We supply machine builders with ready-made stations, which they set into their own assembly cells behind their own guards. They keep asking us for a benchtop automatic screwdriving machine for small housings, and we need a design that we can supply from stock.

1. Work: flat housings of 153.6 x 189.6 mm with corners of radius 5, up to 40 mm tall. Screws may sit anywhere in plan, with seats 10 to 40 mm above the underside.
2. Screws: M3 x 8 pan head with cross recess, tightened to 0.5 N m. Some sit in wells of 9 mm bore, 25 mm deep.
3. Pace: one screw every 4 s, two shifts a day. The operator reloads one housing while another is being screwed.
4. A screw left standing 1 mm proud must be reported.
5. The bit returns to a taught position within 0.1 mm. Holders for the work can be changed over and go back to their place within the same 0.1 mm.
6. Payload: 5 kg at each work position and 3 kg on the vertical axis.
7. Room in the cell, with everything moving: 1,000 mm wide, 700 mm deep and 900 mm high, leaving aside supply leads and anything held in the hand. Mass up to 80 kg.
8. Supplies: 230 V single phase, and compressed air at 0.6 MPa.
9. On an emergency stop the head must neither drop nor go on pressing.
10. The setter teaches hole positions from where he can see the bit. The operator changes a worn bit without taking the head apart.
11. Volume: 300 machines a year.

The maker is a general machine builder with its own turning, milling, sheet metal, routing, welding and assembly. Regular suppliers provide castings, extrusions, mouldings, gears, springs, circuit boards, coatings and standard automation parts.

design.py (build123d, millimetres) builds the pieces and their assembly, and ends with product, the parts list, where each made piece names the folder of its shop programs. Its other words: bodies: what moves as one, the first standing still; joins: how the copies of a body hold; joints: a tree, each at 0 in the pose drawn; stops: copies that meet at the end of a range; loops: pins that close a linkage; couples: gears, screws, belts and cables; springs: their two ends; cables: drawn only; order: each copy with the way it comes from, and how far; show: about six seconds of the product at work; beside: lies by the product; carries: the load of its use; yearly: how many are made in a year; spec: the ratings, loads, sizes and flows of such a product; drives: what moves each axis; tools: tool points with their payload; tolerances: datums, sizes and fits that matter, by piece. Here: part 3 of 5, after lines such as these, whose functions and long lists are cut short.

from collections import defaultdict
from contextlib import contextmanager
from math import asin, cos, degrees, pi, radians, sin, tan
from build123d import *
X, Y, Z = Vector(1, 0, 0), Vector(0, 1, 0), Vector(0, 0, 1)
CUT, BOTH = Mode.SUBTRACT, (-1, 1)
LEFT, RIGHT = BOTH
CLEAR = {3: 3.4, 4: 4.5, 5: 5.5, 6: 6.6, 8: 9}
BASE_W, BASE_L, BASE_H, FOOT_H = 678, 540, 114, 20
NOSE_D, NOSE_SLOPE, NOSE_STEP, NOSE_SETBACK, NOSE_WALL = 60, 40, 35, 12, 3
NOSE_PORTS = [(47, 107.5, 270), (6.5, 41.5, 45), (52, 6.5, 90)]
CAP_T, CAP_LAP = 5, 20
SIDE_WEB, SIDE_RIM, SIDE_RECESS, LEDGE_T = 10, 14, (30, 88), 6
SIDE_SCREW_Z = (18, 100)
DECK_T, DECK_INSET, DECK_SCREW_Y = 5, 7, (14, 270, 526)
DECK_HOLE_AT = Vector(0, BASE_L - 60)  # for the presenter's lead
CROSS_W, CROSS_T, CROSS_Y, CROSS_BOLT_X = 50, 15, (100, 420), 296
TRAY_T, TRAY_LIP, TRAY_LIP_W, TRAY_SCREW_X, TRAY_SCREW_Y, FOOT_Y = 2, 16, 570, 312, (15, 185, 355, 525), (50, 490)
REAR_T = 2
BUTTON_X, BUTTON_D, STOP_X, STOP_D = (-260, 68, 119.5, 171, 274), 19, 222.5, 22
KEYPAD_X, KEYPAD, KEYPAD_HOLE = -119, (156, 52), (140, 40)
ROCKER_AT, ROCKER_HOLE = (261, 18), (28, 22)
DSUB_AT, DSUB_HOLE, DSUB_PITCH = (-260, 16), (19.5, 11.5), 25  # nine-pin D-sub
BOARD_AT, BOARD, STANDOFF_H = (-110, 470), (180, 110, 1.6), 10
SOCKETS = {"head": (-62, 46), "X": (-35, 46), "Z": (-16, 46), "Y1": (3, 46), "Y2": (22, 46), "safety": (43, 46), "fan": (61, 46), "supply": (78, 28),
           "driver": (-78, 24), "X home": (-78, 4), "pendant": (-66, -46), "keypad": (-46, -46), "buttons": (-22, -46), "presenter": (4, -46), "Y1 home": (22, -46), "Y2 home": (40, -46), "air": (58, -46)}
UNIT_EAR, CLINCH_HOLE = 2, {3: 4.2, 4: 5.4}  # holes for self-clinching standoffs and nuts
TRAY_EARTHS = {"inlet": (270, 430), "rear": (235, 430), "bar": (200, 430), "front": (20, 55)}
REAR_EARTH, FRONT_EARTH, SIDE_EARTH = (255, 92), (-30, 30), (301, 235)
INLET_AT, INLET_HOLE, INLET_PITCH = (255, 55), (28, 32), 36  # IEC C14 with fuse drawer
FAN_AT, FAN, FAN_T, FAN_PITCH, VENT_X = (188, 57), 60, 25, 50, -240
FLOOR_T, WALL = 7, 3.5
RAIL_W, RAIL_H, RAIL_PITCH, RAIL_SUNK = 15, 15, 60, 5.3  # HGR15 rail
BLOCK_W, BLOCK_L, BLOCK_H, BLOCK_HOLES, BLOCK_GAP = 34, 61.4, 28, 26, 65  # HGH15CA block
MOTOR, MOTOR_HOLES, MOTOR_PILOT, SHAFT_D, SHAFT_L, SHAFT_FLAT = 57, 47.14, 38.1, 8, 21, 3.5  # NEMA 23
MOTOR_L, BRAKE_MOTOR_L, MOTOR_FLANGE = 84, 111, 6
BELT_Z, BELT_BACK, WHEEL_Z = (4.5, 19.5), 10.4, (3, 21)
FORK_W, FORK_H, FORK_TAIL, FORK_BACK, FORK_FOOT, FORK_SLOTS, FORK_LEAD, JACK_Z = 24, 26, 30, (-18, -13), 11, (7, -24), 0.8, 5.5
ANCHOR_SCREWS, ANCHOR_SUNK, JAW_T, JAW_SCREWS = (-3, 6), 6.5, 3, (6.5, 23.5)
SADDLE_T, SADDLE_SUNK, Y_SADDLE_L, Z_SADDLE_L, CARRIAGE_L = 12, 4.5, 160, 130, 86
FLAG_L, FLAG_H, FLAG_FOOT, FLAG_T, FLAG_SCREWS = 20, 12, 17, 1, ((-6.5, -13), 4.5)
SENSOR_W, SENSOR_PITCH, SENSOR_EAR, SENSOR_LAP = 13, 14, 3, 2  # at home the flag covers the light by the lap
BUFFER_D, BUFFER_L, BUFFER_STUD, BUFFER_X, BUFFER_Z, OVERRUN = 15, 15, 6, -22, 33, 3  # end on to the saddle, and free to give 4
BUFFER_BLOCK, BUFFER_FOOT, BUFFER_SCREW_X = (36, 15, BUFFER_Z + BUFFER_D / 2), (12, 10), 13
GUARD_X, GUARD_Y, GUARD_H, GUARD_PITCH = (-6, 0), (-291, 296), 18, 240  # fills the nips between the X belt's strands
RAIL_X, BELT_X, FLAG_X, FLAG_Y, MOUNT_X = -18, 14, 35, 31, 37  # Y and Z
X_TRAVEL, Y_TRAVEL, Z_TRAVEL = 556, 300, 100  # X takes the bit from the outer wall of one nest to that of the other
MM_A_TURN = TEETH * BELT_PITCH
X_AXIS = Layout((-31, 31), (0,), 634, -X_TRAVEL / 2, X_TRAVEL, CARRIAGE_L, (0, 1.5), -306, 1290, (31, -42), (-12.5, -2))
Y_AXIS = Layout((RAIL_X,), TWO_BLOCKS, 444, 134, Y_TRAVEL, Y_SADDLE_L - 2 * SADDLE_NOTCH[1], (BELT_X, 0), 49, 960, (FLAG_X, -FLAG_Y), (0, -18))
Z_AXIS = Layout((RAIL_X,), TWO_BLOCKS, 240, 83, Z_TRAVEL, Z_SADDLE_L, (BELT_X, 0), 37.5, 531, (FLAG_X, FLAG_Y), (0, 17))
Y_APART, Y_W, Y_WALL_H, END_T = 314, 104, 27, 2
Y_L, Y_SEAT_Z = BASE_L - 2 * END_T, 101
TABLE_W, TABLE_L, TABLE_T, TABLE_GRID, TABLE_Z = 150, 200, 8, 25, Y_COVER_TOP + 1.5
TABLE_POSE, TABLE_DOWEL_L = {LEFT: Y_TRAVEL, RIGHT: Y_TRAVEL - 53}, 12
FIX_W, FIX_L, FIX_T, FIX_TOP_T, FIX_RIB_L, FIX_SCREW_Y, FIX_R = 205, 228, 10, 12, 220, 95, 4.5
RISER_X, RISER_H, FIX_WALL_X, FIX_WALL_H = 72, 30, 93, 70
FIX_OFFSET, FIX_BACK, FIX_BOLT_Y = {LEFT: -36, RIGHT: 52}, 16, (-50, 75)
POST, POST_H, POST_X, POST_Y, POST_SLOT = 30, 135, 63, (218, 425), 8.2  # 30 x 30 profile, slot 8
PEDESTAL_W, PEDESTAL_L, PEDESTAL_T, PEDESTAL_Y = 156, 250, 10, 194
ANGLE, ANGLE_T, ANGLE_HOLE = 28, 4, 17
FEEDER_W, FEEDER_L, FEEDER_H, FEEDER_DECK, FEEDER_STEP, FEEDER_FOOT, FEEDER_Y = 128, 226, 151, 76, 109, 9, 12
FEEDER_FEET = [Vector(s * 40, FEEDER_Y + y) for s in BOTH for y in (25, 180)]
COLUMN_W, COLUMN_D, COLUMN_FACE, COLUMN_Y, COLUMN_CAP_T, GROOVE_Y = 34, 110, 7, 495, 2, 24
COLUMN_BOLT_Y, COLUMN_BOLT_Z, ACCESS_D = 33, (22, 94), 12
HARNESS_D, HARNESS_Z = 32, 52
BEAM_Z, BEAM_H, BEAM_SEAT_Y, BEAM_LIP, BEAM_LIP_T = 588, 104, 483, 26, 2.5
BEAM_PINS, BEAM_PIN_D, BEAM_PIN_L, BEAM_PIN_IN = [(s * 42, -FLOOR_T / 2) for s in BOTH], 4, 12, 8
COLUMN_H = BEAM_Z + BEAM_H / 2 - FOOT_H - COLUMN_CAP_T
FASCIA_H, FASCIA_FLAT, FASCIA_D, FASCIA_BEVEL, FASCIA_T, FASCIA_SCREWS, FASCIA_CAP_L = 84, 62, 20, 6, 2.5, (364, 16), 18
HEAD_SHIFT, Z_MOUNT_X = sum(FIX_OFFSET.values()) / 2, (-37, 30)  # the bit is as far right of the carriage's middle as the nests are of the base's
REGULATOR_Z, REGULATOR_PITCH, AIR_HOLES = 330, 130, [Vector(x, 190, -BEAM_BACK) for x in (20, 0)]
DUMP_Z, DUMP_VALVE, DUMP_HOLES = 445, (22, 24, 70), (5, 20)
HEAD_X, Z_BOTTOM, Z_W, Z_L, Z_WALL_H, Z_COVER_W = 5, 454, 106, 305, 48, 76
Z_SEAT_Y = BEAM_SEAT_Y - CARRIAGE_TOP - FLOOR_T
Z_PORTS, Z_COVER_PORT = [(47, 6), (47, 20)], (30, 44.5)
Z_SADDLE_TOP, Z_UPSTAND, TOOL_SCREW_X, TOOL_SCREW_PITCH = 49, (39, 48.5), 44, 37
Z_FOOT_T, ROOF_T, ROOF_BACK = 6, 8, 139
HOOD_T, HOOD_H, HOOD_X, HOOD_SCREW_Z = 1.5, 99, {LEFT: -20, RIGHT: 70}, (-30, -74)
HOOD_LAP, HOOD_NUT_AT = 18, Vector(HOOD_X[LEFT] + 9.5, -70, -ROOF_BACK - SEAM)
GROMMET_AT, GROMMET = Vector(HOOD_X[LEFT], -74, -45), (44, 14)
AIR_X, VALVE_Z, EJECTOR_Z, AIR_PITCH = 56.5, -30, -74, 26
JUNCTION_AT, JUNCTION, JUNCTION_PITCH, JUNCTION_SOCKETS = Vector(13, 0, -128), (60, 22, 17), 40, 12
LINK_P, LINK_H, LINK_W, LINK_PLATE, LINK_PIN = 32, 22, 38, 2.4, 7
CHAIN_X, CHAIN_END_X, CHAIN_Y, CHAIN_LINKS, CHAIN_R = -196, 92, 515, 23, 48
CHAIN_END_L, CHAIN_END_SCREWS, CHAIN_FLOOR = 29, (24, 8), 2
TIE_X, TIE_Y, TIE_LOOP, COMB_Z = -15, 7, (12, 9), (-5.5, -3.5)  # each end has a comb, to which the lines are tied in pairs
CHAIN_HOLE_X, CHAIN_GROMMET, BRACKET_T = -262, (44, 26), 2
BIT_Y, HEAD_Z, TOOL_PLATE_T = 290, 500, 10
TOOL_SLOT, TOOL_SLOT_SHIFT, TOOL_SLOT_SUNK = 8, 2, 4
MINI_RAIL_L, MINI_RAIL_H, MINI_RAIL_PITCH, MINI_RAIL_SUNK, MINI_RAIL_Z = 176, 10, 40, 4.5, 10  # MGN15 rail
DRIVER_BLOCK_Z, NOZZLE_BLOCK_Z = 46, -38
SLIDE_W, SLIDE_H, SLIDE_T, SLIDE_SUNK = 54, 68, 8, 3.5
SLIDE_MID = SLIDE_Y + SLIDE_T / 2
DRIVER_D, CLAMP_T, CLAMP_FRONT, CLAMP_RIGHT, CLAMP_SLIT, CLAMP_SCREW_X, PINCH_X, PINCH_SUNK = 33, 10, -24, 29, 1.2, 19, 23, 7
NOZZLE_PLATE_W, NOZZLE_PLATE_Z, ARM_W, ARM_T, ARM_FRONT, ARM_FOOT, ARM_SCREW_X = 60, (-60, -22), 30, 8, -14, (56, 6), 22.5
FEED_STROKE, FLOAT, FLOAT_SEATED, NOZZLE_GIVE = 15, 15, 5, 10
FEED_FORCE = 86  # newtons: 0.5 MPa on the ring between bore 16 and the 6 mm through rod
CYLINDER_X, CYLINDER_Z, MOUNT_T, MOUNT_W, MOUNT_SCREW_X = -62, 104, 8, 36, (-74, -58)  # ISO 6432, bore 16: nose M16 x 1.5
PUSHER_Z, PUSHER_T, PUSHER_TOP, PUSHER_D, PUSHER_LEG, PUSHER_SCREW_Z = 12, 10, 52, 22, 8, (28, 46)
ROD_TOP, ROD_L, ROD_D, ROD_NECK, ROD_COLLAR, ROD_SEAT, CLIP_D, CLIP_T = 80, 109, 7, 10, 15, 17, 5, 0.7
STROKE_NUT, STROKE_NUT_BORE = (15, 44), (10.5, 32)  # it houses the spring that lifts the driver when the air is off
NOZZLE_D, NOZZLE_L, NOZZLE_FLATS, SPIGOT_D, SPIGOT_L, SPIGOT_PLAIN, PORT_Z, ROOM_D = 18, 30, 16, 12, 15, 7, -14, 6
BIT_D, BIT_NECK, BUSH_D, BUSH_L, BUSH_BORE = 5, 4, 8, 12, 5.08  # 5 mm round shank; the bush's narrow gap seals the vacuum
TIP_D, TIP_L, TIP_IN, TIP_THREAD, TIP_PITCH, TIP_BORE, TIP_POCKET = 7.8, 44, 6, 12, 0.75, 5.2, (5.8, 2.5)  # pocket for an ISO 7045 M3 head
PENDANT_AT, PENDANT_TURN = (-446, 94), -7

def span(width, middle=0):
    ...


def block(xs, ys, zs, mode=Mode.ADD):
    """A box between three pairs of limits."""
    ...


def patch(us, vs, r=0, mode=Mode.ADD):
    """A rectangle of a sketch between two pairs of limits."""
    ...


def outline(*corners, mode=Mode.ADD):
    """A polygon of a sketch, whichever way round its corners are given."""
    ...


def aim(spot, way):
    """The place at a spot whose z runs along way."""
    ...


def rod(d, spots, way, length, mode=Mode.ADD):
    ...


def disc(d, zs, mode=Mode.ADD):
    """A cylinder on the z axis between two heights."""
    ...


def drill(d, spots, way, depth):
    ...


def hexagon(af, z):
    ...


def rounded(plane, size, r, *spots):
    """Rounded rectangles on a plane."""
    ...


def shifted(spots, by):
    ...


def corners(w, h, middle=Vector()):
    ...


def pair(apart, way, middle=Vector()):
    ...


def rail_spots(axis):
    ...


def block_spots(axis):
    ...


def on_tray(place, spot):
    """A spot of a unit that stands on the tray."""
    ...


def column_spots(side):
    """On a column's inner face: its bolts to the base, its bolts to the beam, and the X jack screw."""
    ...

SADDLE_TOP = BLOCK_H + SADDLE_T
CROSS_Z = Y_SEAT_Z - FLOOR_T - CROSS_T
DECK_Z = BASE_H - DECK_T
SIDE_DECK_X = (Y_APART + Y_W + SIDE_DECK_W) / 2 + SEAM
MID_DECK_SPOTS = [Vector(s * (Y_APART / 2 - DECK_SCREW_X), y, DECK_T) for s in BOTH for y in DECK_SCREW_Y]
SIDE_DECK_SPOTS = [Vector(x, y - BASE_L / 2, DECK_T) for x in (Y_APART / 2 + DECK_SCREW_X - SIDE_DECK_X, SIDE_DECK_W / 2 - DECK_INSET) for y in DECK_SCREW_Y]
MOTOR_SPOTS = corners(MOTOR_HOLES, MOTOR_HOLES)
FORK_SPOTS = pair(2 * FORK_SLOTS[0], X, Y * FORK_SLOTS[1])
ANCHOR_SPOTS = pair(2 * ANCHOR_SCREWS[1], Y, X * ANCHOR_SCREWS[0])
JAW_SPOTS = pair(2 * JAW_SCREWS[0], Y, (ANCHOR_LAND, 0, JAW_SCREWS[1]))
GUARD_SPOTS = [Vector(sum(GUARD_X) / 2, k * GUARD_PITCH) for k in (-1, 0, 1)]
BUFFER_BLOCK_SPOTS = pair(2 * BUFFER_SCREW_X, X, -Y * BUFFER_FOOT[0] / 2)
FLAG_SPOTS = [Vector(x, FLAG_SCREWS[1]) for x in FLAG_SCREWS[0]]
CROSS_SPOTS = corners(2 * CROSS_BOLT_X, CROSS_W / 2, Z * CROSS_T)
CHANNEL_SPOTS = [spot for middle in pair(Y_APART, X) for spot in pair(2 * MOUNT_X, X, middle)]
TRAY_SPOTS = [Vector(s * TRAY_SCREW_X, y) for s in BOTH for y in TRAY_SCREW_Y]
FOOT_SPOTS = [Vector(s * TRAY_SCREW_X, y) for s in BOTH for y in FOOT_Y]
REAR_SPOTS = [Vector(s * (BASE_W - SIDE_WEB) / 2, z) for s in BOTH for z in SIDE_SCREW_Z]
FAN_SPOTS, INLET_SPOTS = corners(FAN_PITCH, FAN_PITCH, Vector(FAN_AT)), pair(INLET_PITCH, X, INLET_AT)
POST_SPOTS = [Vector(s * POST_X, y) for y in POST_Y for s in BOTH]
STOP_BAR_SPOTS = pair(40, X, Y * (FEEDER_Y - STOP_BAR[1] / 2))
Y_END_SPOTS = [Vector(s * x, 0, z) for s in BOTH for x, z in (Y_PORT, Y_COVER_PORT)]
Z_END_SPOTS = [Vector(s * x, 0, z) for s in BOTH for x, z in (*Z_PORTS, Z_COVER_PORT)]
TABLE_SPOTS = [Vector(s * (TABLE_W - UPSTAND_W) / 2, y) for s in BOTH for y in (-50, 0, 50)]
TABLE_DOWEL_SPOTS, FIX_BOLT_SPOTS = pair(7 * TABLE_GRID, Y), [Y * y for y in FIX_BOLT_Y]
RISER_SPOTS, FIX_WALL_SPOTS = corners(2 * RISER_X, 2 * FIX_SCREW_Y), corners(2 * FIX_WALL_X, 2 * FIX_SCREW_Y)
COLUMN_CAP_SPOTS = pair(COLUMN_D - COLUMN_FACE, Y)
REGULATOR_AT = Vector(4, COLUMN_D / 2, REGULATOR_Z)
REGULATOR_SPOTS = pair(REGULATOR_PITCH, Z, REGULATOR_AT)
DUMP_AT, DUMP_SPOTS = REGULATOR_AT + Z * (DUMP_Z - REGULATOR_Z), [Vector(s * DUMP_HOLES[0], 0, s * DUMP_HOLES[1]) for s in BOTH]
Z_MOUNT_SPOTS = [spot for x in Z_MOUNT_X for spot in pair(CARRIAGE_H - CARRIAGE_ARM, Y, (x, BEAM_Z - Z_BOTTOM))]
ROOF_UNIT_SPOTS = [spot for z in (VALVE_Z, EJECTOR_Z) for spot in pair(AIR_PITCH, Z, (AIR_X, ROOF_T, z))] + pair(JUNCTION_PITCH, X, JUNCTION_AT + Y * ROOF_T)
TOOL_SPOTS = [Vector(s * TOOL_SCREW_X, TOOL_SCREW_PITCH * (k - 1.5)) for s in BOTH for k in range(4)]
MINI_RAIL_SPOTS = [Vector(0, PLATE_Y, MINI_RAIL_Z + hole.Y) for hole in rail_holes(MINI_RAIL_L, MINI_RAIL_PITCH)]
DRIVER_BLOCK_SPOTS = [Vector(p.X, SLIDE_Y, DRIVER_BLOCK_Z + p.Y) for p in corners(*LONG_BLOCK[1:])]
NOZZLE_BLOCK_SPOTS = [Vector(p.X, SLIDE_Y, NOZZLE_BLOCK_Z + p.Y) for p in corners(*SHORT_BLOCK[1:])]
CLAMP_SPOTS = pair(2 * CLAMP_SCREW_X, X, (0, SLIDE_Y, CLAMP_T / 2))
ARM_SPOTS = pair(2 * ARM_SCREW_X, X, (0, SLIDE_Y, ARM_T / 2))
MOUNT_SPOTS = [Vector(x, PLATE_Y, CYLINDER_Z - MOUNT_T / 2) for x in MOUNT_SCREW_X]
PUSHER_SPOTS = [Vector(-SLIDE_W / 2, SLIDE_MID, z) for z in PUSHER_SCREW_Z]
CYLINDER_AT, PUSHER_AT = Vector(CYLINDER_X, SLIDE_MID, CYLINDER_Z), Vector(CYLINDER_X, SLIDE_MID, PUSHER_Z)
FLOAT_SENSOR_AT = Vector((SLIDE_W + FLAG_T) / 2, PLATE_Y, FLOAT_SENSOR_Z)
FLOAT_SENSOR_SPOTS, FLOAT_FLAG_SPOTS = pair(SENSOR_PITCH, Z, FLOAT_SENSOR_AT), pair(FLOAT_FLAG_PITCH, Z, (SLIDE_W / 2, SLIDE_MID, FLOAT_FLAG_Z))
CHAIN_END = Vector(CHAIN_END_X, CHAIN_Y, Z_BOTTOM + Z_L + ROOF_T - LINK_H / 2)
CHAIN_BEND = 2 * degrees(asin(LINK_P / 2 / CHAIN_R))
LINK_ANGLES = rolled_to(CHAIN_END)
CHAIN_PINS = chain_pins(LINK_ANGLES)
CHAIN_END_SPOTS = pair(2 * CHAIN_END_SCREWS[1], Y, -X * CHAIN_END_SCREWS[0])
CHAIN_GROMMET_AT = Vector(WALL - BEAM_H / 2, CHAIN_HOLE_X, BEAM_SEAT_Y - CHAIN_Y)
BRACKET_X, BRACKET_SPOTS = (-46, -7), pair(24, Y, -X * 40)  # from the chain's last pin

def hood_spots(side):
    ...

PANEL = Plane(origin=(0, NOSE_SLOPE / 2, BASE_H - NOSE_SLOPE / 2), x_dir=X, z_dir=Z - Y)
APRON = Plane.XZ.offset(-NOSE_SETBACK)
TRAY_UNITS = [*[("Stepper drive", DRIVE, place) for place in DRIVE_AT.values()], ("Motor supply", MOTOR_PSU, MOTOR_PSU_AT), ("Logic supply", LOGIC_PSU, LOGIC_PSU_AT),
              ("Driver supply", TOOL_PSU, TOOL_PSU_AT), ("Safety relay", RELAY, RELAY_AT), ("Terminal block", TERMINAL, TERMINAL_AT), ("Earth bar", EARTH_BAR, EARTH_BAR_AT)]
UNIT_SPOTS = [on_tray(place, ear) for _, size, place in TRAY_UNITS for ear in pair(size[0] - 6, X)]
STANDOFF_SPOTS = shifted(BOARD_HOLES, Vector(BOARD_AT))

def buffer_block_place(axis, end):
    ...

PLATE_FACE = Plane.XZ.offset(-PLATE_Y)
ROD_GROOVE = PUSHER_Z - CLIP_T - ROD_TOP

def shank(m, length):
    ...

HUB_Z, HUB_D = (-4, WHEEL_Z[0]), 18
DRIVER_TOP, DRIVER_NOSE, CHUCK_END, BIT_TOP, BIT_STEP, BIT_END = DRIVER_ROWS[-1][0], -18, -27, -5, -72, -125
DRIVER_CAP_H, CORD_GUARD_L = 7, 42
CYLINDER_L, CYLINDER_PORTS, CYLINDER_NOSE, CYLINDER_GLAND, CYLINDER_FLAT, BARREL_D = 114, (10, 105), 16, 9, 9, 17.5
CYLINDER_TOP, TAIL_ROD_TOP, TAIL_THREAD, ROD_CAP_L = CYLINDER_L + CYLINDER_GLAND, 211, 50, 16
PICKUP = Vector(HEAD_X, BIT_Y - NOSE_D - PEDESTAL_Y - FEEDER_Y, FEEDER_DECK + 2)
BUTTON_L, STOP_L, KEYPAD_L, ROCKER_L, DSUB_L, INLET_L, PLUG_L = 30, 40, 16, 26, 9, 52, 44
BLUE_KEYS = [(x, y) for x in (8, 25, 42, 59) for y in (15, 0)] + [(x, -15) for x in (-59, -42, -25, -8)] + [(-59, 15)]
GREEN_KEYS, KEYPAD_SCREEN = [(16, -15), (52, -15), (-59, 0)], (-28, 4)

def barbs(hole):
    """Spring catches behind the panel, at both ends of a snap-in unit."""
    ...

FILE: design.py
def make_pad(size, r, height):
    """A key, foil or screen of a keypad."""
    with BuildPart() as pad:
        extrude(rounded(Plane.XY, size, r), height)
    return pad.part


def make_rocker_body():
    with BuildPart() as body:
        extrude(rounded(Plane.XY, (32, 25), 1), 2.5)
        extrude(rounded(Plane.XY, [v - 0.4 for v in ROCKER_HOLE], 2.2), 8 - ROCKER_L)
        barbs(ROCKER_HOLE)
        for tab in corners(11, 10):
            block(span(0.8, tab.X), span(6.3, tab.Y), (-ROCKER_L, 8 - ROCKER_L))
    return body.part


def make_rocker():
    with BuildPart() as rocker:
        with BuildSketch(Plane.XZ):
            outline((-11, 2.5), (11, 2.5), (11, 3.5), (0, 4), (-11, 8))
        extrude(amount=9, both=True)
    return rocker.part


def make_dsub_socket():
    with BuildPart() as socket:
        extrude(rounded(Plane.XY, (31, 13), 1), 1)
        extrude(rounded(Plane.XY, (16.4, 8), 2), 6)
        extrude(rounded(Plane.XY, [v - 0.6 for v in DSUB_HOLE], 2.5), -DSUB_L)
        drill(CLEAR[3], pair(DSUB_PITCH, X), Z, 1)
    return socket.part


def make_standoff(height, stud):
    with BuildPart() as post:
        extrude(hexagon(5, 0), height)
        shank(3, stud)
        disc(3, (1, height), CUT)
    return post.part


def make_dsub_plug():
    with BuildPart() as plug:
        with BuildSketch(Plane.XZ):
            outline((-16.5, 0), (16.5, 0), (16.5, 12), (9, 16), (8, 32), (-8, 32), (-9, 16), (-16.5, 12))
        extrude(amount=7.5, both=True)
        fillet(plug.edges().filter_by(Axis.Z), 2)
        disc(9, (32, PLUG_L))
        rod(3, pair(DSUB_PITCH, X), -Z, 3.5)
        rod(6, pair(DSUB_PITCH, X, Z * 10), Z, 22)
    return plug.part


PENDANT_H, PENDANT_SOCKET_Z, PENDANT_SEAM_Z, PENDANT_LAMP_Y = 28, 14, 5, 133
PENDANT_KEY, PENDANT_KEY_PITCH, PENDANT_KEYS_Y = (12, 10), 15.5, 60
ENTER_KEY = Vector(2, -2.5) * PENDANT_KEY_PITCH
PENDANT_HALF = [(51, 0), (51, 122), (71, 146), (71, 245)]


def make_pendant():
    top = Plane.XY.offset(PENDANT_H)
    with BuildPart() as pendant:
        with BuildSketch() as shape:
            outline(*PENDANT_HALF, *[(-x, y) for x, y in PENDANT_HALF[::-1]])
            fillet(shape.vertices(), 8)
        extrude(amount=PENDANT_H)
        chamfer(pendant.edges().group_by(Axis.Z)[-1], 2.5)
        extrude(rounded(top, (120, 70), 2, (0, 195)), -2, mode=CUT)
        extrude(rounded(top, (88, 116), 3, (0, 68)), -1, mode=CUT)
        drill(3, pair(DSUB_PITCH, X, (-16, 0, PENDANT_SOCKET_Z)), Y, 5)
        block((8, 36), (0, 5), (16, 19), CUT)
        with BuildSketch(Plane.XY.offset(PENDANT_SEAM_Z)):  # the seam between the shells
            add(shape.sketch)
            offset(amount=-0.6, mode=CUT)
        extrude(amount=0.8, mode=CUT)
        rod(3.5, [(x, PENDANT_LAMP_Y, PENDANT_H) for x in (-42, -30)], Z, 0.6)
    return pendant.part


def make_pendant_keys():
    with BuildPart() as keys:
        with BuildSketch():
            with GridLocations(PENDANT_KEY_PITCH, PENDANT_KEY_PITCH, 5, 6):
                RectangleRounded(*PENDANT_KEY, 1.5)
            patch(span(PENDANT_KEY[0]), span(PENDANT_KEY[1], 53), 1.5)
        extrude(amount=2)
        with BuildSketch():
            with GridLocations(PENDANT_KEY_PITCH, 0, 5, 1):
                Rectangle(1, 80)
            Rectangle(64, 1)
            patch(span(1), (0, 53))
        extrude(amount=0.4)
        extrude(rounded(Plane.XY, [v + 1 for v in PENDANT_KEY], 1.5, ENTER_KEY), 2, mode=CUT)
    return keys.part


def make_tray_unit(size, ribs):
    """A drive, supply or relay: a case on two ears, with cooling ribs and a row of plug-in terminals along its rear edge."""
    length, width, height = size
    with BuildPart() as unit:
        block(span(length), span(width), (0, UNIT_EAR))
        block(span(length - 20), span(width), (0, height))
        with BuildSketch():
            with Locations(*pair(length, X)):
                SlotCenterToCenter(7, CLEAR[4])
        extrude(amount=UNIT_EAR, mode=CUT)
        with BuildSketch(Plane.XY.offset(height)):
            with Locations((0, width / 2 - 7)):
                with GridLocations(12, 0, min(int(length / 12) - 2, 7), 1):
                    Rectangle(10, 8)
            if ribs:
                with Locations((0, -7)):
                    with GridLocations(0, (width - 24) / ribs, 1, ribs):
                        Rectangle(length - 36, 3)
        extrude(amount=-3, mode=CUT)
    return unit.part


def make_mains_inlet():
    with BuildPart() as inlet:
        extrude(rounded(Plane.XY, (44, 36), 4), 3)
        extrude(rounded(Plane.XY, [v - 0.6 for v in INLET_HOLE], 2), -INLET_L)
        extrude(rounded(Plane.XY.offset(3), (24, 16), 3, (0, 5)), -16, mode=CUT)
        for x, y in ((-7, 3), (0, 7), (7, 3)):
            block(span(2, x), span(4, y), (-13, 0))
        drill(CLEAR[3], pair(INLET_PITCH, X), Z, 3)
    return inlet.part


def make_fan():
    with BuildPart() as fan:
        extrude(rounded(Plane.XY, (FAN, FAN), 4), FAN_T)
        disc(FAN - 3, (0, FAN_T), CUT)
        disc(26, (2, FAN_T))
        with PolarLocations(20, 7):
            with Locations(Pos(0, 0, FAN_T / 2) * Rot(35, 0, 0)):
                Box(18, 1.2, 18)
        drill(CLEAR[4], corners(FAN_PITCH, FAN_PITCH), Z, FAN_T)
    return fan.part


def make_earth_lug():
    with BuildPart() as lug:
        disc(9, (0, 1))
        block(span(4), (0, 10), (0, 1))
        rod(4.5, [(0, 8, 2.25)], Y, 8)
        disc(4.3, (0, 1), CUT)
    return lug.part


# ---------------------------------------------------------------- places, in the order of assembly
#
# The screws of the axes and of the head are set with medium thread lock.

PLACES, BODIES, STEPS = defaultdict(list), defaultdict(list, frame=[]), [[]]
JOINS, JOINTS, COUPLES, DRIVES, STOPS = [], [], [], [], {}
HERE, LUG_MOUTH = Location(), Pos(0, 16, 2.75)


def at(frame, spot):
    return (frame * Pos(Vector(spot))).position


def along(frame, way):
    return at(frame, way) - frame.position


def plain(vector):
    return [round(v, 4) for v in vector]


def copies(piece, body, *places):
    names = [f"{piece}-{len(PLACES[piece]) + k + 1}" for k in range(len(places))]
    PLACES[piece] += places
    BODIES[body] += names
    return names


def step(names, side, travel=120):
    STEPS[-1].append({"put": names, "from": plain(side), "travel": travel})
    return names


def put(piece, body, side, *places, travel=120):
    """Copies of one piece, which come from that side."""
    return step(copies(piece, body, *places), side, travel)


def fasten(piece, body, frame, spots, side, lift=0, travel=120):
    """Screws whose heads look to that side and bear lift above the spots."""
    return put(piece, body, along(frame, side), *[frame * aim(Vector(spot) + side * lift, side) for spot in spots], travel=travel)


@contextmanager
def group(name, side, travel=250):
    """What is built on the bench first, and then comes from that side."""
    STEPS.append([])
    yield
    steps = STEPS.pop()
    STEPS[-1].append({"group": name, "steps": steps})
    step(["@" + name], side, travel)


def joint(name, kind, on, moves, spot, way, **more):
    JOINTS.append({"name": name, "type": kind, "on": on, "moves": moves, "at": plain(spot), "axis": plain(way), **more})


def earth_stud(wall, t):
    """A screw through a wall from outside, with toothed washer, lug and lock nut inside. Gives the place of the lug's mouth."""
    put("Earth screw", "frame", along(wall, -Z), wall * aim(-Z * t, -Z))
    for piece, z in (("Toothed washer", 0), ("Earth lug", 0.5), ("Lock nut M4", 1.5)):
        put(piece, "frame", along(wall, Z), wall * Pos(Z * z), travel=40)
    return wall * LUG_MOUTH


def earth_screw(ledge):
    """Toothed washer and lug under a screw in a tapped ledge. Gives the place of the lug's mouth."""
    for piece, z in (("Toothed washer", 0), ("Earth lug", 0.5), ("Earth screw", 1.5)):
        put(piece, "frame", Z, ledge * Pos(Z * z))
    return ledge * LUG_MOUTH


def buffer(name, axis, frame, body, end):
    """The buffer at one end of an axis."""
    STOPS[name, end]["between"] += fasten("Buffer", body, frame, [axis.buffers[end]], -end * Y, travel=20)

def linear_axis(name, axis, profile, frame, fixed, moving, saddle, pose, block_ends, motor, torque, speed):
    """Builds motor, rails, buffer blocks, idler, belt and saddle into an axis profile, and gives the saddle's place."""
    up, ahead, across = along(frame, Z), along(frame, Y), along(frame, X)
    rotor, idler, kind = f"{name} rotor", f"{name} idler", name[0]
    wheel, fork, slide = frame * Pos(axis.motor), frame * Pos(axis.idler), frame * Pos(Y * (axis.start + pose))
    grip, ends, carrier = slide * Pos(axis.grip), [-pose - OVERRUN, axis.travel - pose + OVERRUN], copies(saddle, moving, slide)
    STOPS.update({(name, end): {"joint": name, "at": limit, "between": [*carrier]} for end, limit in zip(BOTH, ends)})
    for rail in axis.rails:
        put(f"{kind} rail", fixed, up, frame * Pos(rail))
    fasten("Cap screw M4x16", fixed, frame, rail_spots(axis), Z, RAIL_H - RAIL_SUNK)
    for middle in axis.blocks:
        put("Rail block", moving, -ahead, slide * Pos(middle), travel=axis.rail_l)
    with group(f"{name} motor", -up):
        unit = step(copies(motor, fixed, wheel * Pos(-Z * FLOOR_T)) + copies(motor + " rotor", rotor, wheel * Pos(-Z * FLOOR_T)), up)
        pulley = put("Drive pulley", rotor, up, wheel)
        fasten("Set screw", rotor, wheel, [(SHAFT_FLAT + 5, 0, sum(HUB_Z) / 2)], X)
    fasten("Cap screw M4x12", fixed, wheel, MOTOR_SPOTS, -Z, FLOOR_T + MOTOR_FLANGE)
    for end in block_ends:
        seat = frame * buffer_block_place(axis, end)
        with group(f"{name} {'motor' if end > 0 else 'idler'} end stop", up):
            put("Buffer block", fixed, up, seat)
            buffer(name, axis, frame, fixed, end)
        fasten("Cap screw M5x16", fixed, seat, BUFFER_BLOCK_SPOTS, Z, BUFFER_FOOT[1])
    put("Home switch", fixed, up, frame * Pos(axis.sensor))
    fasten("Cap screw M3x8", fixed, frame, pair(SENSOR_PITCH, Y, axis.sensor), Z, SENSOR_EAR)
    JOINS.append([*fasten("Lead grommet", fixed, frame, [axis.lead], Z), profile, "press"])
    with group(f"{name} belt set", up):  # the endless belt gets its idler and its grip on the bench, and is hung on the pulley while the fork is still loose
        holder = put("Idler fork", fixed, up, fork)
        belt = copies(f"{kind} belt", fixed, fork)
        STEPS[-1].append({"put": belt, "in_place": "threaded"})
        roller = step(copies("Idler", idler, fork) + copies("Idler hub", fixed, fork), ahead, 25)[:1]
        JOINS.append([*put("Idler pin", fixed, up, fork), *holder, "press"])
        anchor = put("Belt anchor", moving, up, grip)
        put("Belt clamp", moving, across, grip)
        fasten("Sunk screw M3x8", moving, grip, JAW_SPOTS, X, JAW_T)
    if kind == "Z":  # its fork is locked from behind, where neither cover nor head is in the way
        put("Nut plate", fixed, up, fork * Pos(Z * FORK_FOOT))
        fasten("Cap screw M4x25", fixed, fork, FORK_SPOTS, -Z, FLOOR_T)
    else:
        fasten("Cap screw M4x16", fixed, fork, FORK_SPOTS, Z, FORK_FOOT)
    with group(f"{name} saddle", up):
        step(carrier, up)
        flag = slide * Pos(*axis.flag, BLOCK_H)
        put("Home flag", moving, -up, flag)
        fasten("Button screw M3x6", moving, flag, FLAG_SPOTS, -Z, FLAG_T)
    fasten("Cap screw M4x12", moving, slide, block_spots(axis), Z, SADDLE_TOP - SADDLE_SUNK)
    fasten("Cap screw M4x12", moving, grip, ANCHOR_SPOTS, Z, SADDLE_TOP - ANCHOR_SUNK)
    joint(name, "slide", fixed, moving, at(slide, (axis.rails[0].X, 0, RAIL_H)), ahead, range=ends)
    joint(rotor, "hinge", fixed, rotor, wheel.position, up)
    joint(idler, "hinge", fixed, idler, at(fork, Z * sum(WHEEL_Z) / 2), up)
    COUPLES.append({"follows": rotor, "drive": name, "ratio": 360 / MM_A_TURN, "between": pulley + anchor, "belt": belt[0]})
    COUPLES.append({"follows": idler, "drive": rotor, "between": roller + pulley, "belt": belt[0]})
    peak = round(2000 * pi * torque / MM_A_TURN)
    DRIVES.append({"joint": name, "by": unit, "rated": round(0.7 * peak), "peak": peak, "speed": speed, "brake": motor == "Brake motor"})
    return slide


BASE = Pos(0, NOSE_D, FOOT_H)
NOSE = Pos(0, 0, FOOT_H)
TRAY_TOP = BASE * Pos(Z * TRAY_T)
REAR = BASE * Pos(Y * BASE_L) * Location(Plane.XZ)
ON_PANEL, ON_APRON = NOSE * Location(PANEL), NOSE * Location(APRON)
HALF_TURN = Rot(0, 0, 180)
Y_FRAME = {side: BASE * Pos(side * Y_APART / 2, BASE_L - END_T, Y_SEAT_Z) * HALF_TURN for side in BOTH}
COLUMN = {side: Pos(side * (BASE_W + COLUMN_W) / 2, COLUMN_Y, FOOT_H) for side in BOTH}
X_FRAME = Location(Plane(origin=(0, BEAM_SEAT_Y, BEAM_Z), x_dir=-Z, z_dir=-Y))
Z_FRAME = Pos(HEAD_X, Z_SEAT_Y, Z_BOTTOM) * Location(Plane.XZ)
ROOF = Z_FRAME * Pos(Y * Z_L)
HEAD = Pos(HEAD_X, BIT_Y, HEAD_Z)
CYLINDER, NOZZLE = HEAD * Pos(CYLINDER_AT), HEAD * Pos(Z * NOZZLE_PLATE_Z[0])
DECK = BASE * Pos(Z * DECK_Z)
PEDESTAL = BASE * Pos(0, PEDESTAL_Y, BASE_H + POST_H)
PRESENTER = PEDESTAL * Pos(0, FEEDER_Y, PEDESTAL_T)
PENDANT = Pos(*PENDANT_AT) * Rot(0, 0, PENDANT_TURN)
TABLES = {LEFT: ("Y1", "left table"), RIGHT: ("Y2", "right table")}

# Base frame
put("Left side", "frame", Z, BASE * Pos(-X * BASE_W / 2))
for y in CROSS_Y:
    put("Cross member", "frame", X, BASE * Pos(0, y, CROSS_Z))
    fasten("Cap screw M6x16", "frame", BASE * Pos(0, y, CROSS_Z), CROSS_SPOTS[:2], Z, -7)
put("Right side", "frame", X, BASE * Pos(X * BASE_W / 2))
for y in CROSS_Y:
    fasten("Cap screw M6x16", "frame", BASE * Pos(0, y, CROSS_Z), CROSS_SPOTS[2:], Z, -7)

# Y units
TABLE = {}
for side, (name, body) in TABLES.items():
    frame = Y_FRAME[side]
    with group(f"{name} unit", Z):
        channel = put("Y channel", "frame", Z, frame)
        TABLE[side] = linear_axis(name, Y_AXIS, *channel, frame, "frame", body, "Y saddle", TABLE_POSE[side], BOTH, "Motor", 1.5, 800) * HALF_TURN * Pos(Z * TABLE_Z)
        put("Y end plate", "frame", Y, frame)
        fasten("Button screw M3x8", "frame", frame, Y_END_SPOTS[::2], -Y, END_T)
        fasten("Cap screw M4x30", "frame", frame, [(BELT_X, 0, JACK_Z)], -Y, END_T)
        put("Y cover", "frame", Z, frame)
        fasten("Button screw M3x8", "frame", frame, Y_END_SPOTS[1::2], -Y, END_T)
        put("Y end plate", "frame", -Y, frame * Pos(Y * (Y_L + END_T)))
        fasten("Button screw M3x8", "frame", frame, Y_END_SPOTS, Y, Y_L + END_T)
    for y in CROSS_Y:
        fasten("Cap screw M5x16", "frame", BASE * Pos(0, y, CROSS_Z), [p for p in CHANNEL_SPOTS if p.X * side > 0], -Z, -5.5)

# Electrics. They are wired from above and from the rear, before the decks and the rear cover go on.
with group("tray", -Z):
    put("Tray", "frame", Z, BASE)
    clinched = fasten("Clinch nut", "frame", BASE, UNIT_SPOTS, -Z) + put("Standoff", "frame", -Z, *[BASE * Pos(spot) for spot in STANDOFF_SPOTS])
    JOINS += [[name, "Tray-1", "press"] for name in clinched]
    TRAY_LUGS = {name: earth_stud(TRAY_TOP * Pos(*spot) * Rot(0, 0, 180 * (name == "front")), TRAY_T) for name, spot in TRAY_EARTHS.items()}
    for piece, _, (x, y, turn) in TRAY_UNITS:
        put(piece, "frame", Z, TRAY_TOP * Pos(x, y) * Rot(0, 0, turn))
    fasten("Button screw M4x6", "frame", TRAY_TOP, UNIT_SPOTS, Z, UNIT_EAR)
    put("Controller board", "frame", Z, TRAY_TOP * Pos(*BOARD_AT, STANDOFF_H))
    fasten("Button screw M3x6", "frame", TRAY_TOP, STANDOFF_SPOTS, Z, STANDOFF_H + BOARD[2])
fasten("Button screw M4x10", "frame", BASE, TRAY_SPOTS, -Z)
put("Foot", "frame", -Z, *[BASE * Pos(spot) for spot in FOOT_SPOTS])
SIDE_LUGS = {side: earth_screw(BASE * Pos(side * SIDE_EARTH[0], SIDE_EARTH[1], CROSS_Z) * Rot(0, 0, side * 90)) for side in BOTH}

# Front profile with its controls
with group("front", -Y):
    put("Front profile", "frame", Z, NOSE)
    FRONT_LUG = earth_stud(NOSE * Pos(*FRONT_EARTH, NOSE_WALL) * Rot(0, 0, -90), NOSE_WALL)
    face = PANEL.z_dir
    put("Push button", "frame", face, *[ON_PANEL * Pos(X * x) for x in BUTTON_X])
    put("Button nut", "frame", -face, *[ON_PANEL * Pos(x, 0, -NOSE_WALL - 3) for x in BUTTON_X])
    put("Stop button", "frame", face, ON_PANEL * Pos(X * STOP_X))
    put("Stop button nut", "frame", -face, ON_PANEL * Pos(STOP_X, 0, -NOSE_WALL - 4))
    keypad = ON_PANEL * Pos(X * KEYPAD_X)
    step(copies("Keypad", "frame", keypad) + copies("Keypad foil", "frame", keypad * Pos(Z * 2)) + copies("Keypad screen", "frame", keypad * Pos(*KEYPAD_SCREEN, 2.6))
         + copies("Keypad key", "frame", *[keypad * Pos(*key, 2.6) for key in BLUE_KEYS]) + copies("Keypad run key", "frame", *[keypad * Pos(*key, 2.6) for key in GREEN_KEYS]), face)
    step(copies("Mains switch", "frame", ON_APRON * Pos(*ROCKER_AT)) + copies("Mains switch rocker", "frame", ON_APRON * Pos(*ROCKER_AT)), -Y)
    JOINS += [["Keypad-1", "Front profile-1", "snap"], ["Mains switch-1", "Front profile-1", "snap"]]
    put("Pendant socket", "frame", -Y, ON_APRON * Pos(*DSUB_AT))
    fasten("Jack post", "frame", ON_APRON, pair(DSUB_PITCH, X, DSUB_AT), Z, 1)
    for side, cap in ((LEFT, "Left front cap"), (RIGHT, "Right front cap")):
        put(cap, "frame", side * X, NOSE * Pos(side * X * BASE_W / 2))
        fasten("Sunk screw M4x12", "frame", NOSE, [(side * BASE_W / 2, y, z) for y, z, _ in NOSE_PORTS], side * X)
for side in BOTH:
    fasten("Sunk screw M4x12", "frame", BASE, [(side * BASE_W / 2, CAP_LAP / 2, z) for z in SIDE_SCREW_Z], side * X)

# Gantry
for side, piece in ((LEFT, "Left column"), (RIGHT, "Right column")):
    low, high, jack = column_spots(side)
    pins = put("Column dowel", "frame", side * X, *[COLUMN[side] * aim((-side * (COLUMN_W / 2 + SIDE_WEB), 0, z), side * X) for z in COLUMN_BOLT_Z])
    JOINS += [[pin, piece.replace("column", "side-1"), "press"] for pin in pins]
    put(piece, "frame", side * X, COLUMN[side])
    fasten("Cap screw M6x16", "frame", COLUMN[side], low, side * X, WALL)
    if side == LEFT:
        JOINS += [[*fasten("Side grommet", "frame", COLUMN[side], [(COLUMN_W / 2, 0, HARNESS_Z)], X, SIDE_WEB), "Left side-1", "press"],
                  [*fasten("Column grommet", "frame", COLUMN[side], [(COLUMN_W / 2, CHAIN_Y - COLUMN_Y, BEAM_Z - FOOT_H)], X), piece + "-1", "press"]]
        with group("beam", X):
            put("Beam", "frame", -Y, X_FRAME)
            for end in BOTH:
                pins = fasten("Beam dowel", "frame", X_FRAME, [(x, end * BASE_W / 2, z) for x, z in BEAM_PINS], end * Y, -BEAM_PIN_IN)
                JOINS += [[pin, "Beam-1", "press"] for pin in pins]
            put("Nip guard", "frame", -Y, X_FRAME)
            fasten("Button screw M3x25", "frame", X_FRAME, GUARD_SPOTS, Z, GUARD_H)
            linear_axis("X", X_AXIS, "Beam-1", X_FRAME, "frame", "x carriage", "X carriage", HEAD_X - HEAD_SHIFT - X_AXIS.start, (), "Motor", 1.5, 800)
    buffer("X", X_AXIS, X_FRAME, "frame", side)
    fasten("Cap screw M6x16", "frame", COLUMN[side], high, side * X, WALL)
    if jack:
        fasten("Cap screw M4x16", "frame", COLUMN[side], jack, side * X, WALL)
    JOINS += [[plug, piece + "-1", "press"] for plug in fasten("Hole plug", "frame", COLUMN[side], low + high + jack, side * X, COLUMN_W)]
    put("Column cap", "frame", Z, COLUMN[side] * Pos(Z * COLUMN_H))
    fasten("Button screw M3x8", "frame", COLUMN[side], COLUMN_CAP_SPOTS, Z, COLUMN_H + COLUMN_CAP_T)
JOINS += [[grommet, "Beam-1", "press"] for grommet in fasten("Wall grommet", "frame", X_FRAME, AIR_HOLES, -Z)]
JOINS += [[*put("Chain grommet", "frame", Z, X_FRAME * Pos(CHAIN_GROMMET_AT) * Rot(90, 0, 0)), "Beam-1", "snap"]]
put("Filter regulator", "frame", Y, COLUMN[RIGHT] * Pos(REGULATOR_AT))
fasten("Button screw M4x10", "frame", COLUMN[RIGHT], REGULATOR_SPOTS, Y, 2)
DUMP = COLUMN[RIGHT] * Pos(DUMP_AT)
put("Dump valve", "frame", Y, DUMP)
fasten("Button screw M4x30", "frame", DUMP, DUMP_SPOTS, Y, DUMP_VALVE[1])
FASCIA = Pos(0, COLUMN_Y - COLUMN_D / 2, BEAM_Z)
put("Beam end cap", "frame", -Y, *[FASCIA * Pos(spot) for spot in pair(2 * FASCIA_SCREWS[0], X)])
put("Beam cover", "frame", -Y, FASCIA)
fasten("Button screw M4x30", "frame", FASCIA * Location(Plane.XZ), corners(2 * FASCIA_SCREWS[0], 2 * FASCIA_SCREWS[1]), Z, FASCIA_D)

# Z unit
put("Z channel", "x carriage", -Y, Z_FRAME)
fasten("Sunk screw M5x16", "x carriage", Z_FRAME, Z_MOUNT_SPOTS, Z)
Z_SADDLE = linear_axis("Z", Z_AXIS, "Z channel-1", Z_FRAME, "x carriage", "z slide", "Z saddle", Z_TRAVEL, BOTH[1:], "Brake motor", 1.2, 300)
CHANNEL_ENDS, COVER_ENDS = [p for p in Z_END_SPOTS if p.Z < Z_COVER_PORT[1]], Z_END_SPOTS[2::3]
with group("roof", Z):
    put("Z roof", "x carriage", Z, ROOF)
    put("Valve block", "x carriage", -Z, ROOF * Pos(AIR_X, 0, VALVE_Z))
    put("Vacuum ejector", "x carriage", -Z, ROOF * Pos(AIR_X, 0, EJECTOR_Z))
    put("Head junction", "x carriage", -Z, ROOF * Pos(JUNCTION_AT))
    fasten("Sunk screw M3x14", "x carriage", ROOF, ROOF_UNIT_SPOTS, Y)
fasten("Sunk screw M3x14", "x carriage", ROOF, CHANNEL_ENDS, Y, ROOF_T)
put("Z cover", "x carriage", -Y, Z_FRAME)
fasten("Sunk screw M3x14", "x carriage", ROOF, COVER_ENDS, Y, ROOF_T)
with group("Z foot", -Z, 40):
    put("Z foot plate", "x carriage", -Z, Z_FRAME)
    buffer("Z", Z_AXIS, Z_FRAME, "x carriage", -1)
fasten("Cap screw M3x12", "x carriage", Z_FRAME, Z_END_SPOTS, -Y, Z_FOOT_T)
fasten("Cap screw M4x25", "x carriage", Z_FRAME, [(BELT_X, 0, JACK_Z)], -Y, Z_FOOT_T)
with group("hood wall", -X, 60):
    put("Hood wall", "x carriage", -X, ROOF)
    JOINS += [[*fasten("Clinch nut", "x carriage", ROOF, [HOOD_NUT_AT], Z, HOOD_T, 20), "Hood wall-1", "press"],
              [*put("Grommet", "x carriage", -X, ROOF * Pos(GROMMET_AT)), "Hood wall-1", "snap"]]
fasten("Button screw M3x6", "x carriage", ROOF, hood_spots(LEFT), -X, HOOD_T)

# Drag chain. Its lines are tied and plugged in before the hood goes on.
LINKS = [f"chain link {k + 1}" for k in range(CHAIN_LINKS)]
FIXED_END, MOVING_END = Pos(CHAIN_PINS[0]), Pos(CHAIN_END) * Rot(180, 0, 0)
BRACKET = Pos(CHAIN_END + Z * LINK_H / 2)
chain = copies("Chain fixed end", "frame", FIXED_END) + copies("Chain moving end", "x carriage", MOVING_END)
for link, before, pin, angle, last in zip(LINKS, ["frame"] + LINKS, CHAIN_PINS, LINK_ANGLES, [0] + LINK_ANGLES):
    chain += copies("Chain link", link, Pos(pin) * Rot(0, -angle, 0))
    joint(link, "hinge", before, link, pin, -Y, range=[last - angle, CHAIN_BEND + last - angle], limp=True)
put("Chain bracket", "x carriage", Z, BRACKET)
fasten("Button screw M3x8", "x carriage", BRACKET, BRACKET_SPOTS, Z, BRACKET_T)
for name in chain:  # the chain comes as one strand and is unrolled into place
    STEPS[-1].append({"put": [name], "in_place": "opened"})
fasten("Button screw M3x6", "frame", FIXED_END, CHAIN_END_SPOTS, Z, CHAIN_FLOOR - LINK_H / 2)
fasten("Button screw M3x10", "x carriage", BRACKET, CHAIN_END_SPOTS, -Z, CHAIN_FLOOR, travel=40)
fasten("Lock nut M3", "x carriage", BRACKET, CHAIN_END_SPOTS, Z, BRACKET_T)
for end, body, place in zip(chain, ("frame", "x carriage"), (FIXED_END, MOVING_END)):
    ties = copies("Cable tie", body, *[place * Pos(TIE_X, s * TIE_Y, COMB_Z[0] + TIE_LOOP[1] / 2) for s in BOTH])
    STEPS[-1] += [{"put": [tie], "in_place": "tied"} for tie in ties]
    JOINS += [[tie, end, "tie"] for tie in ties]
STEPS[-1].append({"put": copies("Z hood", "x carriage", ROOF), "path": [[95, 0, 0], [0, -250, 0]]})
fasten("Button screw M3x6", "x carriage", ROOF, hood_spots(RIGHT), X, HOOD_T)
fasten("Button screw M4x6", "x carriage", ROOF, [HOOD_NUT_AT], -Z, HOOD_T)

# Middle deck with the pedestal, rear cover and side decks
with group("pedestal", Y, 600):
    put("Middle deck", "frame", Z, DECK)
    JOINS += [[*fasten("Wall grommet", "frame", DECK, [DECK_HOLE_AT], Z, DECK_T), "Middle deck-1", "press"]]
    put("Post", "frame", Z, *[BASE * Pos(spot + Z * BASE_H) for spot in POST_SPOTS])
    fasten("Cap screw M8x20", "frame", DECK, POST_SPOTS, -Z)
    for spot in POST_SPOTS[:2]:
        foot = BASE * Pos(spot + Vector(0, -POST / 2, BASE_H))
        put("Slot nut", "frame", Z, foot * Pos(Z * ANGLE_HOLE), travel=150)
        put("Corner bracket", "frame", -Y, foot)
        fasten("Button screw M5x10", "frame", foot, [-Y * ANGLE_HOLE], Z, ANGLE_T)
        fasten("Button screw M5x10", "frame", foot, [Z * ANGLE_HOLE], -Y, ANGLE_T)
    put("Pedestal plate", "frame", Z, PEDESTAL)
    fasten("Sunk screw M8x25", "frame", PEDESTAL, shifted(POST_SPOTS, -Y * PEDESTAL_Y), Z, PEDESTAL_T)
    put("Presenter stop", "frame", Z, PEDESTAL * Pos(Z * PEDESTAL_T))
    fasten("Cap screw M4x16", "frame", PEDESTAL, STOP_BAR_SPOTS, -Z)
    step([name for piece in ("Presenter", "Presenter lid", "Presenter escapement") for name in copies(piece, "frame", PRESENTER)]
         + copies("Presenter sensor", "frame", *[PRESENTER * Pos(spot) for spot in pair(57, X)])
         + copies("Presenter counter", "frame", PRESENTER * Pos(37, FEEDER_STEP, 123)), Z)
    fasten("Button screw M4x16", "frame", PEDESTAL, FEEDER_FEET, -Z)
fasten("Sunk screw M4x12", "frame", DECK, MID_DECK_SPOTS, Z)
INLET = REAR * Pos(*INLET_AT, -REAR_T) * Rot(0, 180, 0)
with group("rear", Y):
    put("Rear cover", "frame", Y, REAR)
    put("Mains inlet", "frame", Y, INLET)
    fasten("Button screw M3x10", "frame", INLET, pair(INLET_PITCH, X), Z, 3)
    fasten("Lock nut M3", "frame", REAR, INLET_SPOTS, Z)
    put("Fan", "frame", -Y, REAR * Pos(*FAN_AT))
    fasten("Button screw M4x35", "frame", REAR, FAN_SPOTS, -Z, REAR_T)
    fasten("Lock nut M4", "frame", REAR, FAN_SPOTS, Z, FAN_T)
    REAR_LUG = earth_stud(REAR * Pos(*REAR_EARTH) * Rot(0, 0, 90), REAR_T)
fasten("Button screw M4x10", "frame", REAR, REAR_SPOTS, -Z, REAR_T)
for side in BOTH:
    deck = DECK * Pos(side * SIDE_DECK_X, BASE_L / 2) * Rot(0, 0, 90 - 90 * side)
    STEPS[-1].append({"put": copies("Side deck", "frame", deck), "path": [[0, 0, DECK_T + 1], [side * 12, 0, 0], [0, 600, 0]]})
    fasten("Sunk screw M4x12", "frame", deck, SIDE_DECK_SPOTS, Z)

# Head
ON_PLATE = HEAD * Location(PLATE_FACE)
CONTROLLERS = [CYLINDER * Pos(0, -CYLINDER_FLAT, z) * Location(Plane.XZ) * Rot(0, 0, turn) for z, turn in zip(CYLINDER_PORTS, (35, 245))]
VACUUM_ELBOW = NOZZLE * Location(Plane(origin=(NOZZLE_FLATS / 2, 0, PORT_Z), x_dir=-Y, z_dir=X))
SENSING_FITTING = NOZZLE * aim((-NOZZLE_FLATS / 2, 0, PORT_Z), -X)
ROD = HEAD * Pos(CYLINDER_X, SLIDE_MID, ROD_TOP)
with group("head", -Y):
    put("Tool plate", "z slide", -Y, HEAD)
    put("Float rail", "z slide", -Y, ON_PLATE * Pos(Y * MINI_RAIL_Z))
    fasten("Cap screw M3x12", "z slide", HEAD, MINI_RAIL_SPOTS, -Y, MINI_RAIL_H - MINI_RAIL_SUNK)
    put("Float sensor", "z slide", -Y, HEAD * Pos(FLOAT_SENSOR_AT) * Location(Plane.XZ))
    fasten("Cap screw M3x8", "z slide", HEAD, FLOAT_SENSOR_SPOTS, -Y, SENSOR_EAR)
    put("Cylinder mount", "z slide", -Y, CYLINDER)
    fasten("Cap screw M4x12", "z slide", HEAD, MOUNT_SPOTS, Y, TOOL_PLATE_T - SADDLE_SUNK)
    step(copies("Feed cylinder", "z slide", CYLINDER) + copies("Feed cylinder rod", "feed rod", CYLINDER), Z)
    put("Cylinder nut", "z slide", -Z, CYLINDER * Pos(-Z * CYLINDER_NOSE))
    put("Return spring", "z slide", Z, CYLINDER * Pos(Z * CYLINDER_TOP))
    put("Stroke nut", "feed rod", Z, CYLINDER * Pos(Z * (CYLINDER_TOP + FEED_STROKE)))
    put("Rod nut", "feed rod", Z, CYLINDER * Pos(Z * (CYLINDER_TOP + FEED_STROKE + STROKE_NUT[1])))
    put("Rod cap", "feed rod", Z, CYLINDER * Pos(Z * TAIL_ROD_TOP))
    put("Rod nut", "feed rod", -Z, ROD)
    put("Spring rod", "feed rod", -Z, ROD)
    put("Float spring", "feed rod", -Z, HEAD * Pos(PUSHER_AT + Z * PUSHER_T))
    with group("driver slide", -Z):
        put("Driver slide", "driver slide", -Y, HEAD)
        put("Driver clamp", "driver slide", -Y, HEAD)
        fasten("Cap screw M4x10", "driver slide", HEAD, CLAMP_SPOTS, Y, SLIDE_T - SADDLE_SUNK)
        put("Push bracket", "driver slide", -X, HEAD * Pos(PUSHER_AT))
        fasten("Cap screw M4x16", "driver slide", HEAD, PUSHER_SPOTS, -X, PUSHER_LEG)
        put("Float flag", "driver slide", X, HEAD)
        fasten("Button screw M3x6", "driver slide", HEAD, FLOAT_FLAG_SPOTS, X, FLAG_T)
        put("Driver block", "driver slide", Y, ON_PLATE * Pos(Y * DRIVER_BLOCK_Z))
        fasten("Cap screw M3x8", "driver slide", HEAD, DRIVER_BLOCK_SPOTS, -Y, -SLIDE_SUNK)
    put("E-clip", "feed rod", -X, ROD * Pos(Z * ROD_GROOVE))
    with group("nozzle slide", -Z):
        put("Nozzle slide", "nozzle", -Y, NOZZLE)
        put("Nozzle arm", "nozzle", -Y, NOZZLE)
        fasten("Cap screw M4x12", "nozzle", NOZZLE, ARM_SPOTS, -Y, ARM_FOOT[1])
        put("Nozzle block", "nozzle", Y, ON_PLATE * Pos(Y * NOZZLE_BLOCK_Z))
        fasten("Cap screw M3x8", "nozzle", HEAD, NOZZLE_BLOCK_SPOTS, -Y, -SLIDE_SUNK)
        put("Nozzle body", "nozzle", -Z, NOZZLE)
        put("Nozzle nut", "nozzle", Z, NOZZLE * Pos(Z * ARM_T))
        put("Guide bush", "nozzle", Z, NOZZLE * Pos(Z * (SPIGOT_L - BUSH_L)))
        with group("nozzle tip", -Z):
            put("Nozzle tip", "nozzle", -Z, NOZZLE * Pos(Z * (TIP_IN - NOZZLE_L)))
            put("Tip nut", "nozzle", Z, NOZZLE * Pos(-Z * (NOZZLE_L + 4)))
        put("Vacuum elbow", "nozzle", X, VACUUM_ELBOW)
        put("Sensing fitting", "nozzle", -X, SENSING_FITTING)
        put("Nozzle spring", "nozzle", Z, HEAD * Pos(0, SLIDE_MID, NOZZLE_PLATE_Z[1]))
    fasten("Shoulder screw", "driver slide", NOZZLE, [Y * SLIDE_MID], -Z)
fasten("Cap screw M5x16", "z slide", Z_SADDLE, TOOL_SPOTS, Z, Z_SADDLE_TOP + TOOL_PLATE_T - TOOL_SLOT_SUNK)
put("Speed controller", "z slide", -Y, *CONTROLLERS)
put("Tube clip", "z slide", -Y, CYLINDER * Pos(Z * 32))
with group("driver", Z, 450):
    step([name for piece in ("Driver gear case", "Driver housing", "Driver torque nut", "Driver lever", "Driver selector") for name in copies(piece, "driver slide", HEAD)]
         + copies("Driver cap", "driver slide", HEAD * Pos(Z * DRIVER_TOP)) + copies("Driver cord guard", "driver slide", HEAD * Pos(Z * (DRIVER_TOP + DRIVER_CAP_H)))
         + copies("Driver spindle", "spindle", HEAD), Z)
    put("Bit", "spindle", -Z, HEAD)
fasten("Cap screw M4x25", "driver slide", HEAD, [(PINCH_X, CLAMP_FRONT + PINCH_SUNK, CLAMP_T / 2)], -Y)
JOINS += [["Guide bush-1", "Nozzle body-1", "press"], ["Rod cap-1", "Feed cylinder rod-1", "press"],
          ["Bit-1", "Driver spindle-1", "snap"], ["Driver clamp-1", "Driver gear case-1", "clamp"], ["Tube clip-1", "Feed cylinder-1", "snap"]]
joint("feed", "slide", "z slide", "feed rod", CYLINDER.position, -Z, range=[0, FEED_STROKE])
joint("float", "slide", "feed rod", "driver slide", at(HEAD, PUSHER_AT), Z, range=[0, FLOAT])  # float and nozzle are guided by the rail on the tool plate
joint("nozzle", "slide", "driver slide", "nozzle", at(NOZZLE, Y * SLIDE_MID), Z, range=[0, NOZZLE_GIVE])
joint("spindle", "hinge", "driver slide", "spindle", HEAD.position, -Z)
DRIVES += [{"joint": "feed", "by": ["Feed cylinder-1", "Feed cylinder rod-1"], "rated": FEED_FORCE, "peak": FEED_FORCE, "speed": 150},
           {"joint": "spindle", "by": ["Driver gear case-1", "Driver spindle-1"], "rated": 0.5, "peak": 1.6, "speed": 6000}]

# Tables and fixtures
for side, (name, body) in TABLES.items():
    with group(f"{name} table", Z):
        table = put("Table", body, Z, TABLE[side])
        JOINS += [[pin, *table, "press"] for pin in fasten("Table dowel", body, TABLE[side], TABLE_DOWEL_SPOTS, Z)]
    fasten("Sunk screw M4x16", body, TABLE[side], TABLE_SPOTS, Z, TABLE_T)
    foot = TABLE[side] * Pos(FIX_OFFSET[side], FIX_BACK, TABLE_T)
    shelf = foot * Pos(Z * (FIX_T + RISER_H))
    nest = shelf * Pos(Z * (FIX_T + FIX_WALL_H))
    with group(f"{name} fixture", Z, 40):
        put("Fixture base", body, Z, foot)
        put("Fixture riser", body, Z, *[foot * Pos(spot) for spot in pair(2 * RISER_X, X, Z * FIX_T)])
        fasten("Sunk screw M4x20", body, foot, RISER_SPOTS, -Z)
        with group(f"{name} fixture shelf", Z):
            put("Fixture shelf", body, Z, shelf)
            put("Fixture wall", body, Z, *[shelf * Pos(spot) for spot in pair(2 * FIX_WALL_X, X, Z * FIX_T)])
            fasten("Sunk screw M4x20", body, shelf, FIX_WALL_SPOTS, -Z)
        fasten("Sunk screw M4x20", body, shelf, RISER_SPOTS, Z, FIX_T)
        put("Fixture nest", body, Z, nest)
        fasten("Sunk screw M4x20", body, nest, FIX_WALL_SPOTS, Z, FIX_TOP_T)
    for piece, lift in (("Fixture washer", 0), ("Fixture bolt", 1)):
        fasten(piece, body, TABLE[side], FIX_BOLT_SPOTS, Z, TABLE_T + FIX_T + lift, 150)
put("Work screw", "frame", Z, PRESENTER * Pos(PICKUP), travel=10)
JOINS += [["Work screw-1", "Presenter escapement-1", "rests"]]

# Pendant and leads
PLUGS = [ON_APRON * Pos(*DSUB_AT, 6), PENDANT * Pos(-16, 0, PENDANT_SOCKET_Z) * Location(Plane.XZ)]
BEADS = [aim((-38, 300, 757), (-1, 0, -1)), aim((-452, -10, 9), (1, -2, 0))]
PENDANT_KEYS = PENDANT * Pos(0, PENDANT_KEYS_Y, PENDANT_H - 1)
PENDANT_PARTS = step(copies("Pendant", "frame", PENDANT) + copies("Pendant screen", "frame", PENDANT * Pos(0, 195, PENDANT_H - 2)) + copies("Pendant keys", "frame", PENDANT_KEYS)
                     + copies("Pendant red key", "frame", PENDANT_KEYS * Pos(ENTER_KEY), PENDANT * Pos(42, PENDANT_LAMP_Y, PENDANT_H)), Z)
for plug in PLUGS:
    put("Pendant plug", "frame", along(plug, Z), plug)
put("Driver ferrite", "z slide", -Y, BEADS[0])  # it hangs free on the driver's cable
put("Pendant ferrite", "frame", Z, BEADS[1])
CREST, SHOULDER, TIE = Vector(-44, 385, 792), Vector(-84, 338, 768), Vector(-135, 302, 697)
BUNDLE, BUNDLE_D = [at(ROOF, (-42, -10, -44)), *shifted([CREST, SHOULDER, TIE], Y * 2), TIE - X * 8 - Z * 60], 13
for a, b, c in zip(BUNDLE[1:], BUNDLE[2:], BUNDLE[3:]):
    STEPS[-1].append({"put": copies("Bundle tie", "x carriage", aim(b, (c - b).normalized() + (b - a).normalized()) * Rot(0, 90, 0)), "in_place": "tied"})


# ---------------------------------------------------------------- cables and tubes
#
# 230 V, 2.5 A: inlet with filter and 6 A fuse > mains switch > terminal block > motor, logic and driver supplies.
# Earth: inlet > tray > rear cover, front profile and earth bar, each lead on studs of its own; earth bar > the three supplies and both side profiles.
#        Decks, Y channels and gantry are bonded to the sides by their screws: threads and screw seats are masked from the anodising.
# 36 V, 11 A: motor supply > safety relay > four stepper drives of 6 A > motor cables (windings of 4 A and encoder).
# 30 V, 2 A: driver supply > safety relay > driver cable, with an earth core > screwdriver. Start and torque reached: board <> driver supply.
# 24 V, 4 A: logic supply > board > safety relay, fan, keypad, pendant, presenter and sensors; through the safety relay, the Z brake and the three valves.
# Stop button: two contacts > safety relay. At once it cuts 30 V and the 24 V of brake and valves: the brake closes, the dump valve vents
#        the head, and the return spring lifts the driver. It cuts 36 V 0.3 s later, when the axes stand. The button right of it resets the relay.
# Inputs of the board: four buttons, X, Y1 and Y2 home switches, screw ready, air pressure; by head cable and head junction Z home, float sensor and vacuum switch.
# Outputs of the board: step and direction to each drive; by head cable and head junction the feed valve, the vacuum valve and the Z brake.
# Air, 0.5 MPa: filter regulator > dump valve > beam > drag chain > valve block > feed cylinder, and valve block > ejector, which sucks at the nozzle.
# Each cable has all its cores in one sheath, and is drawn up to its socket without the plug

CABLES = []
LEAD, GREY_LEAD, EARTH_LEAD, TUBE = "black rubber", "grey rubber", "green plastic", "#d9d3a4 plastic"


def laid(body, d, *spots):
    """A cable's way in straight runs, with a bend of over three diameters' radius at each corner."""
    spots = [Vector(spot) for spot in spots]
    ways = [(b - a).normalized() for a, b in zip(spots, spots[1:])]
    marks = [(spots[0], ways[0])]
    for k, (corner, before, after) in enumerate(zip(spots[1:], ways, ways[1:])):
        room = (spots[k + 2] - corner).length * (0.9 if k + 3 == len(spots) else 0.48)
        reach = min(3.3 * d * tan(radians(before.get_angle(after)) / 2) + 0.5, 0.95 * (corner - marks[-1][0]).length, room)
        marks += [(corner - before * reach, before), (corner + after * reach, after)]
    return [[body, plain(spot), plain(way)] for spot, way in marks + [(spots[-1], ways[-1])]]


def hung(body, *spots):
    """Points of a free loop; the first and last only give its direction."""
    spots = [Vector(spot) for spot in spots]
    return [[body, plain(b), plain(((c - b).normalized() + (b - a).normalized()).normalized())] for a, b, c in zip(spots, spots[1:], spots[2:])]


def into(body, frame, spot, way):
    return [[body, plain(at(frame, spot)), plain(along(frame, way))]]


def cable(d, finish, *legs):
    CABLES.append({"d": d, "finish": finish, "through": [mark for leg in legs for mark in leg]})


def terminal(size, place, k):
    return at(TRAY_TOP, on_tray(place, (12 * k, size[1] / 2 - 7, size[2] - 3)))


def socket(name):
    return at(TRAY_TOP, Vector(BOARD_AT) + Vector(*SOCKETS[name], STANDOFF_H + BOARD[2]))


def over(spot, z):
    return Vector(spot.X, spot.Y, z)


def wire(d, start, z, *rest, finish=LEAD):
    """From a terminal on the tray up to the height z, and on from there."""
    cable(d, finish, laid("frame", d, start, over(start, z), *rest))


def jumper(d, start, end, z, finish=LEAD):
    wire(d, start, z, over(end, z), end, finish=finish)


def behind(frame, x, y, depth, run):
    return at(frame, (x, y, -depth - run)), at(frame, (x, y, -depth))


def lug_end(lug, run):
    return at(lug, Y * run), lug.position


def up_the_column(start, z, dy, dn, *via):
    """From the tray through the left column to the mouth of the beam."""
    x, low = COLUMN[LEFT].position.X - 2 + dn, FOOT_H + HARNESS_Z + dn - 4
    lead = [over(start, z), *via, (-255, COLUMN_Y + dy, low)] if z else [over(start, low)]
    return [start, *lead, (x, COLUMN_Y + dy, low), (x, CHAIN_Y + dy, BEAM_Z + 4 - dn)]
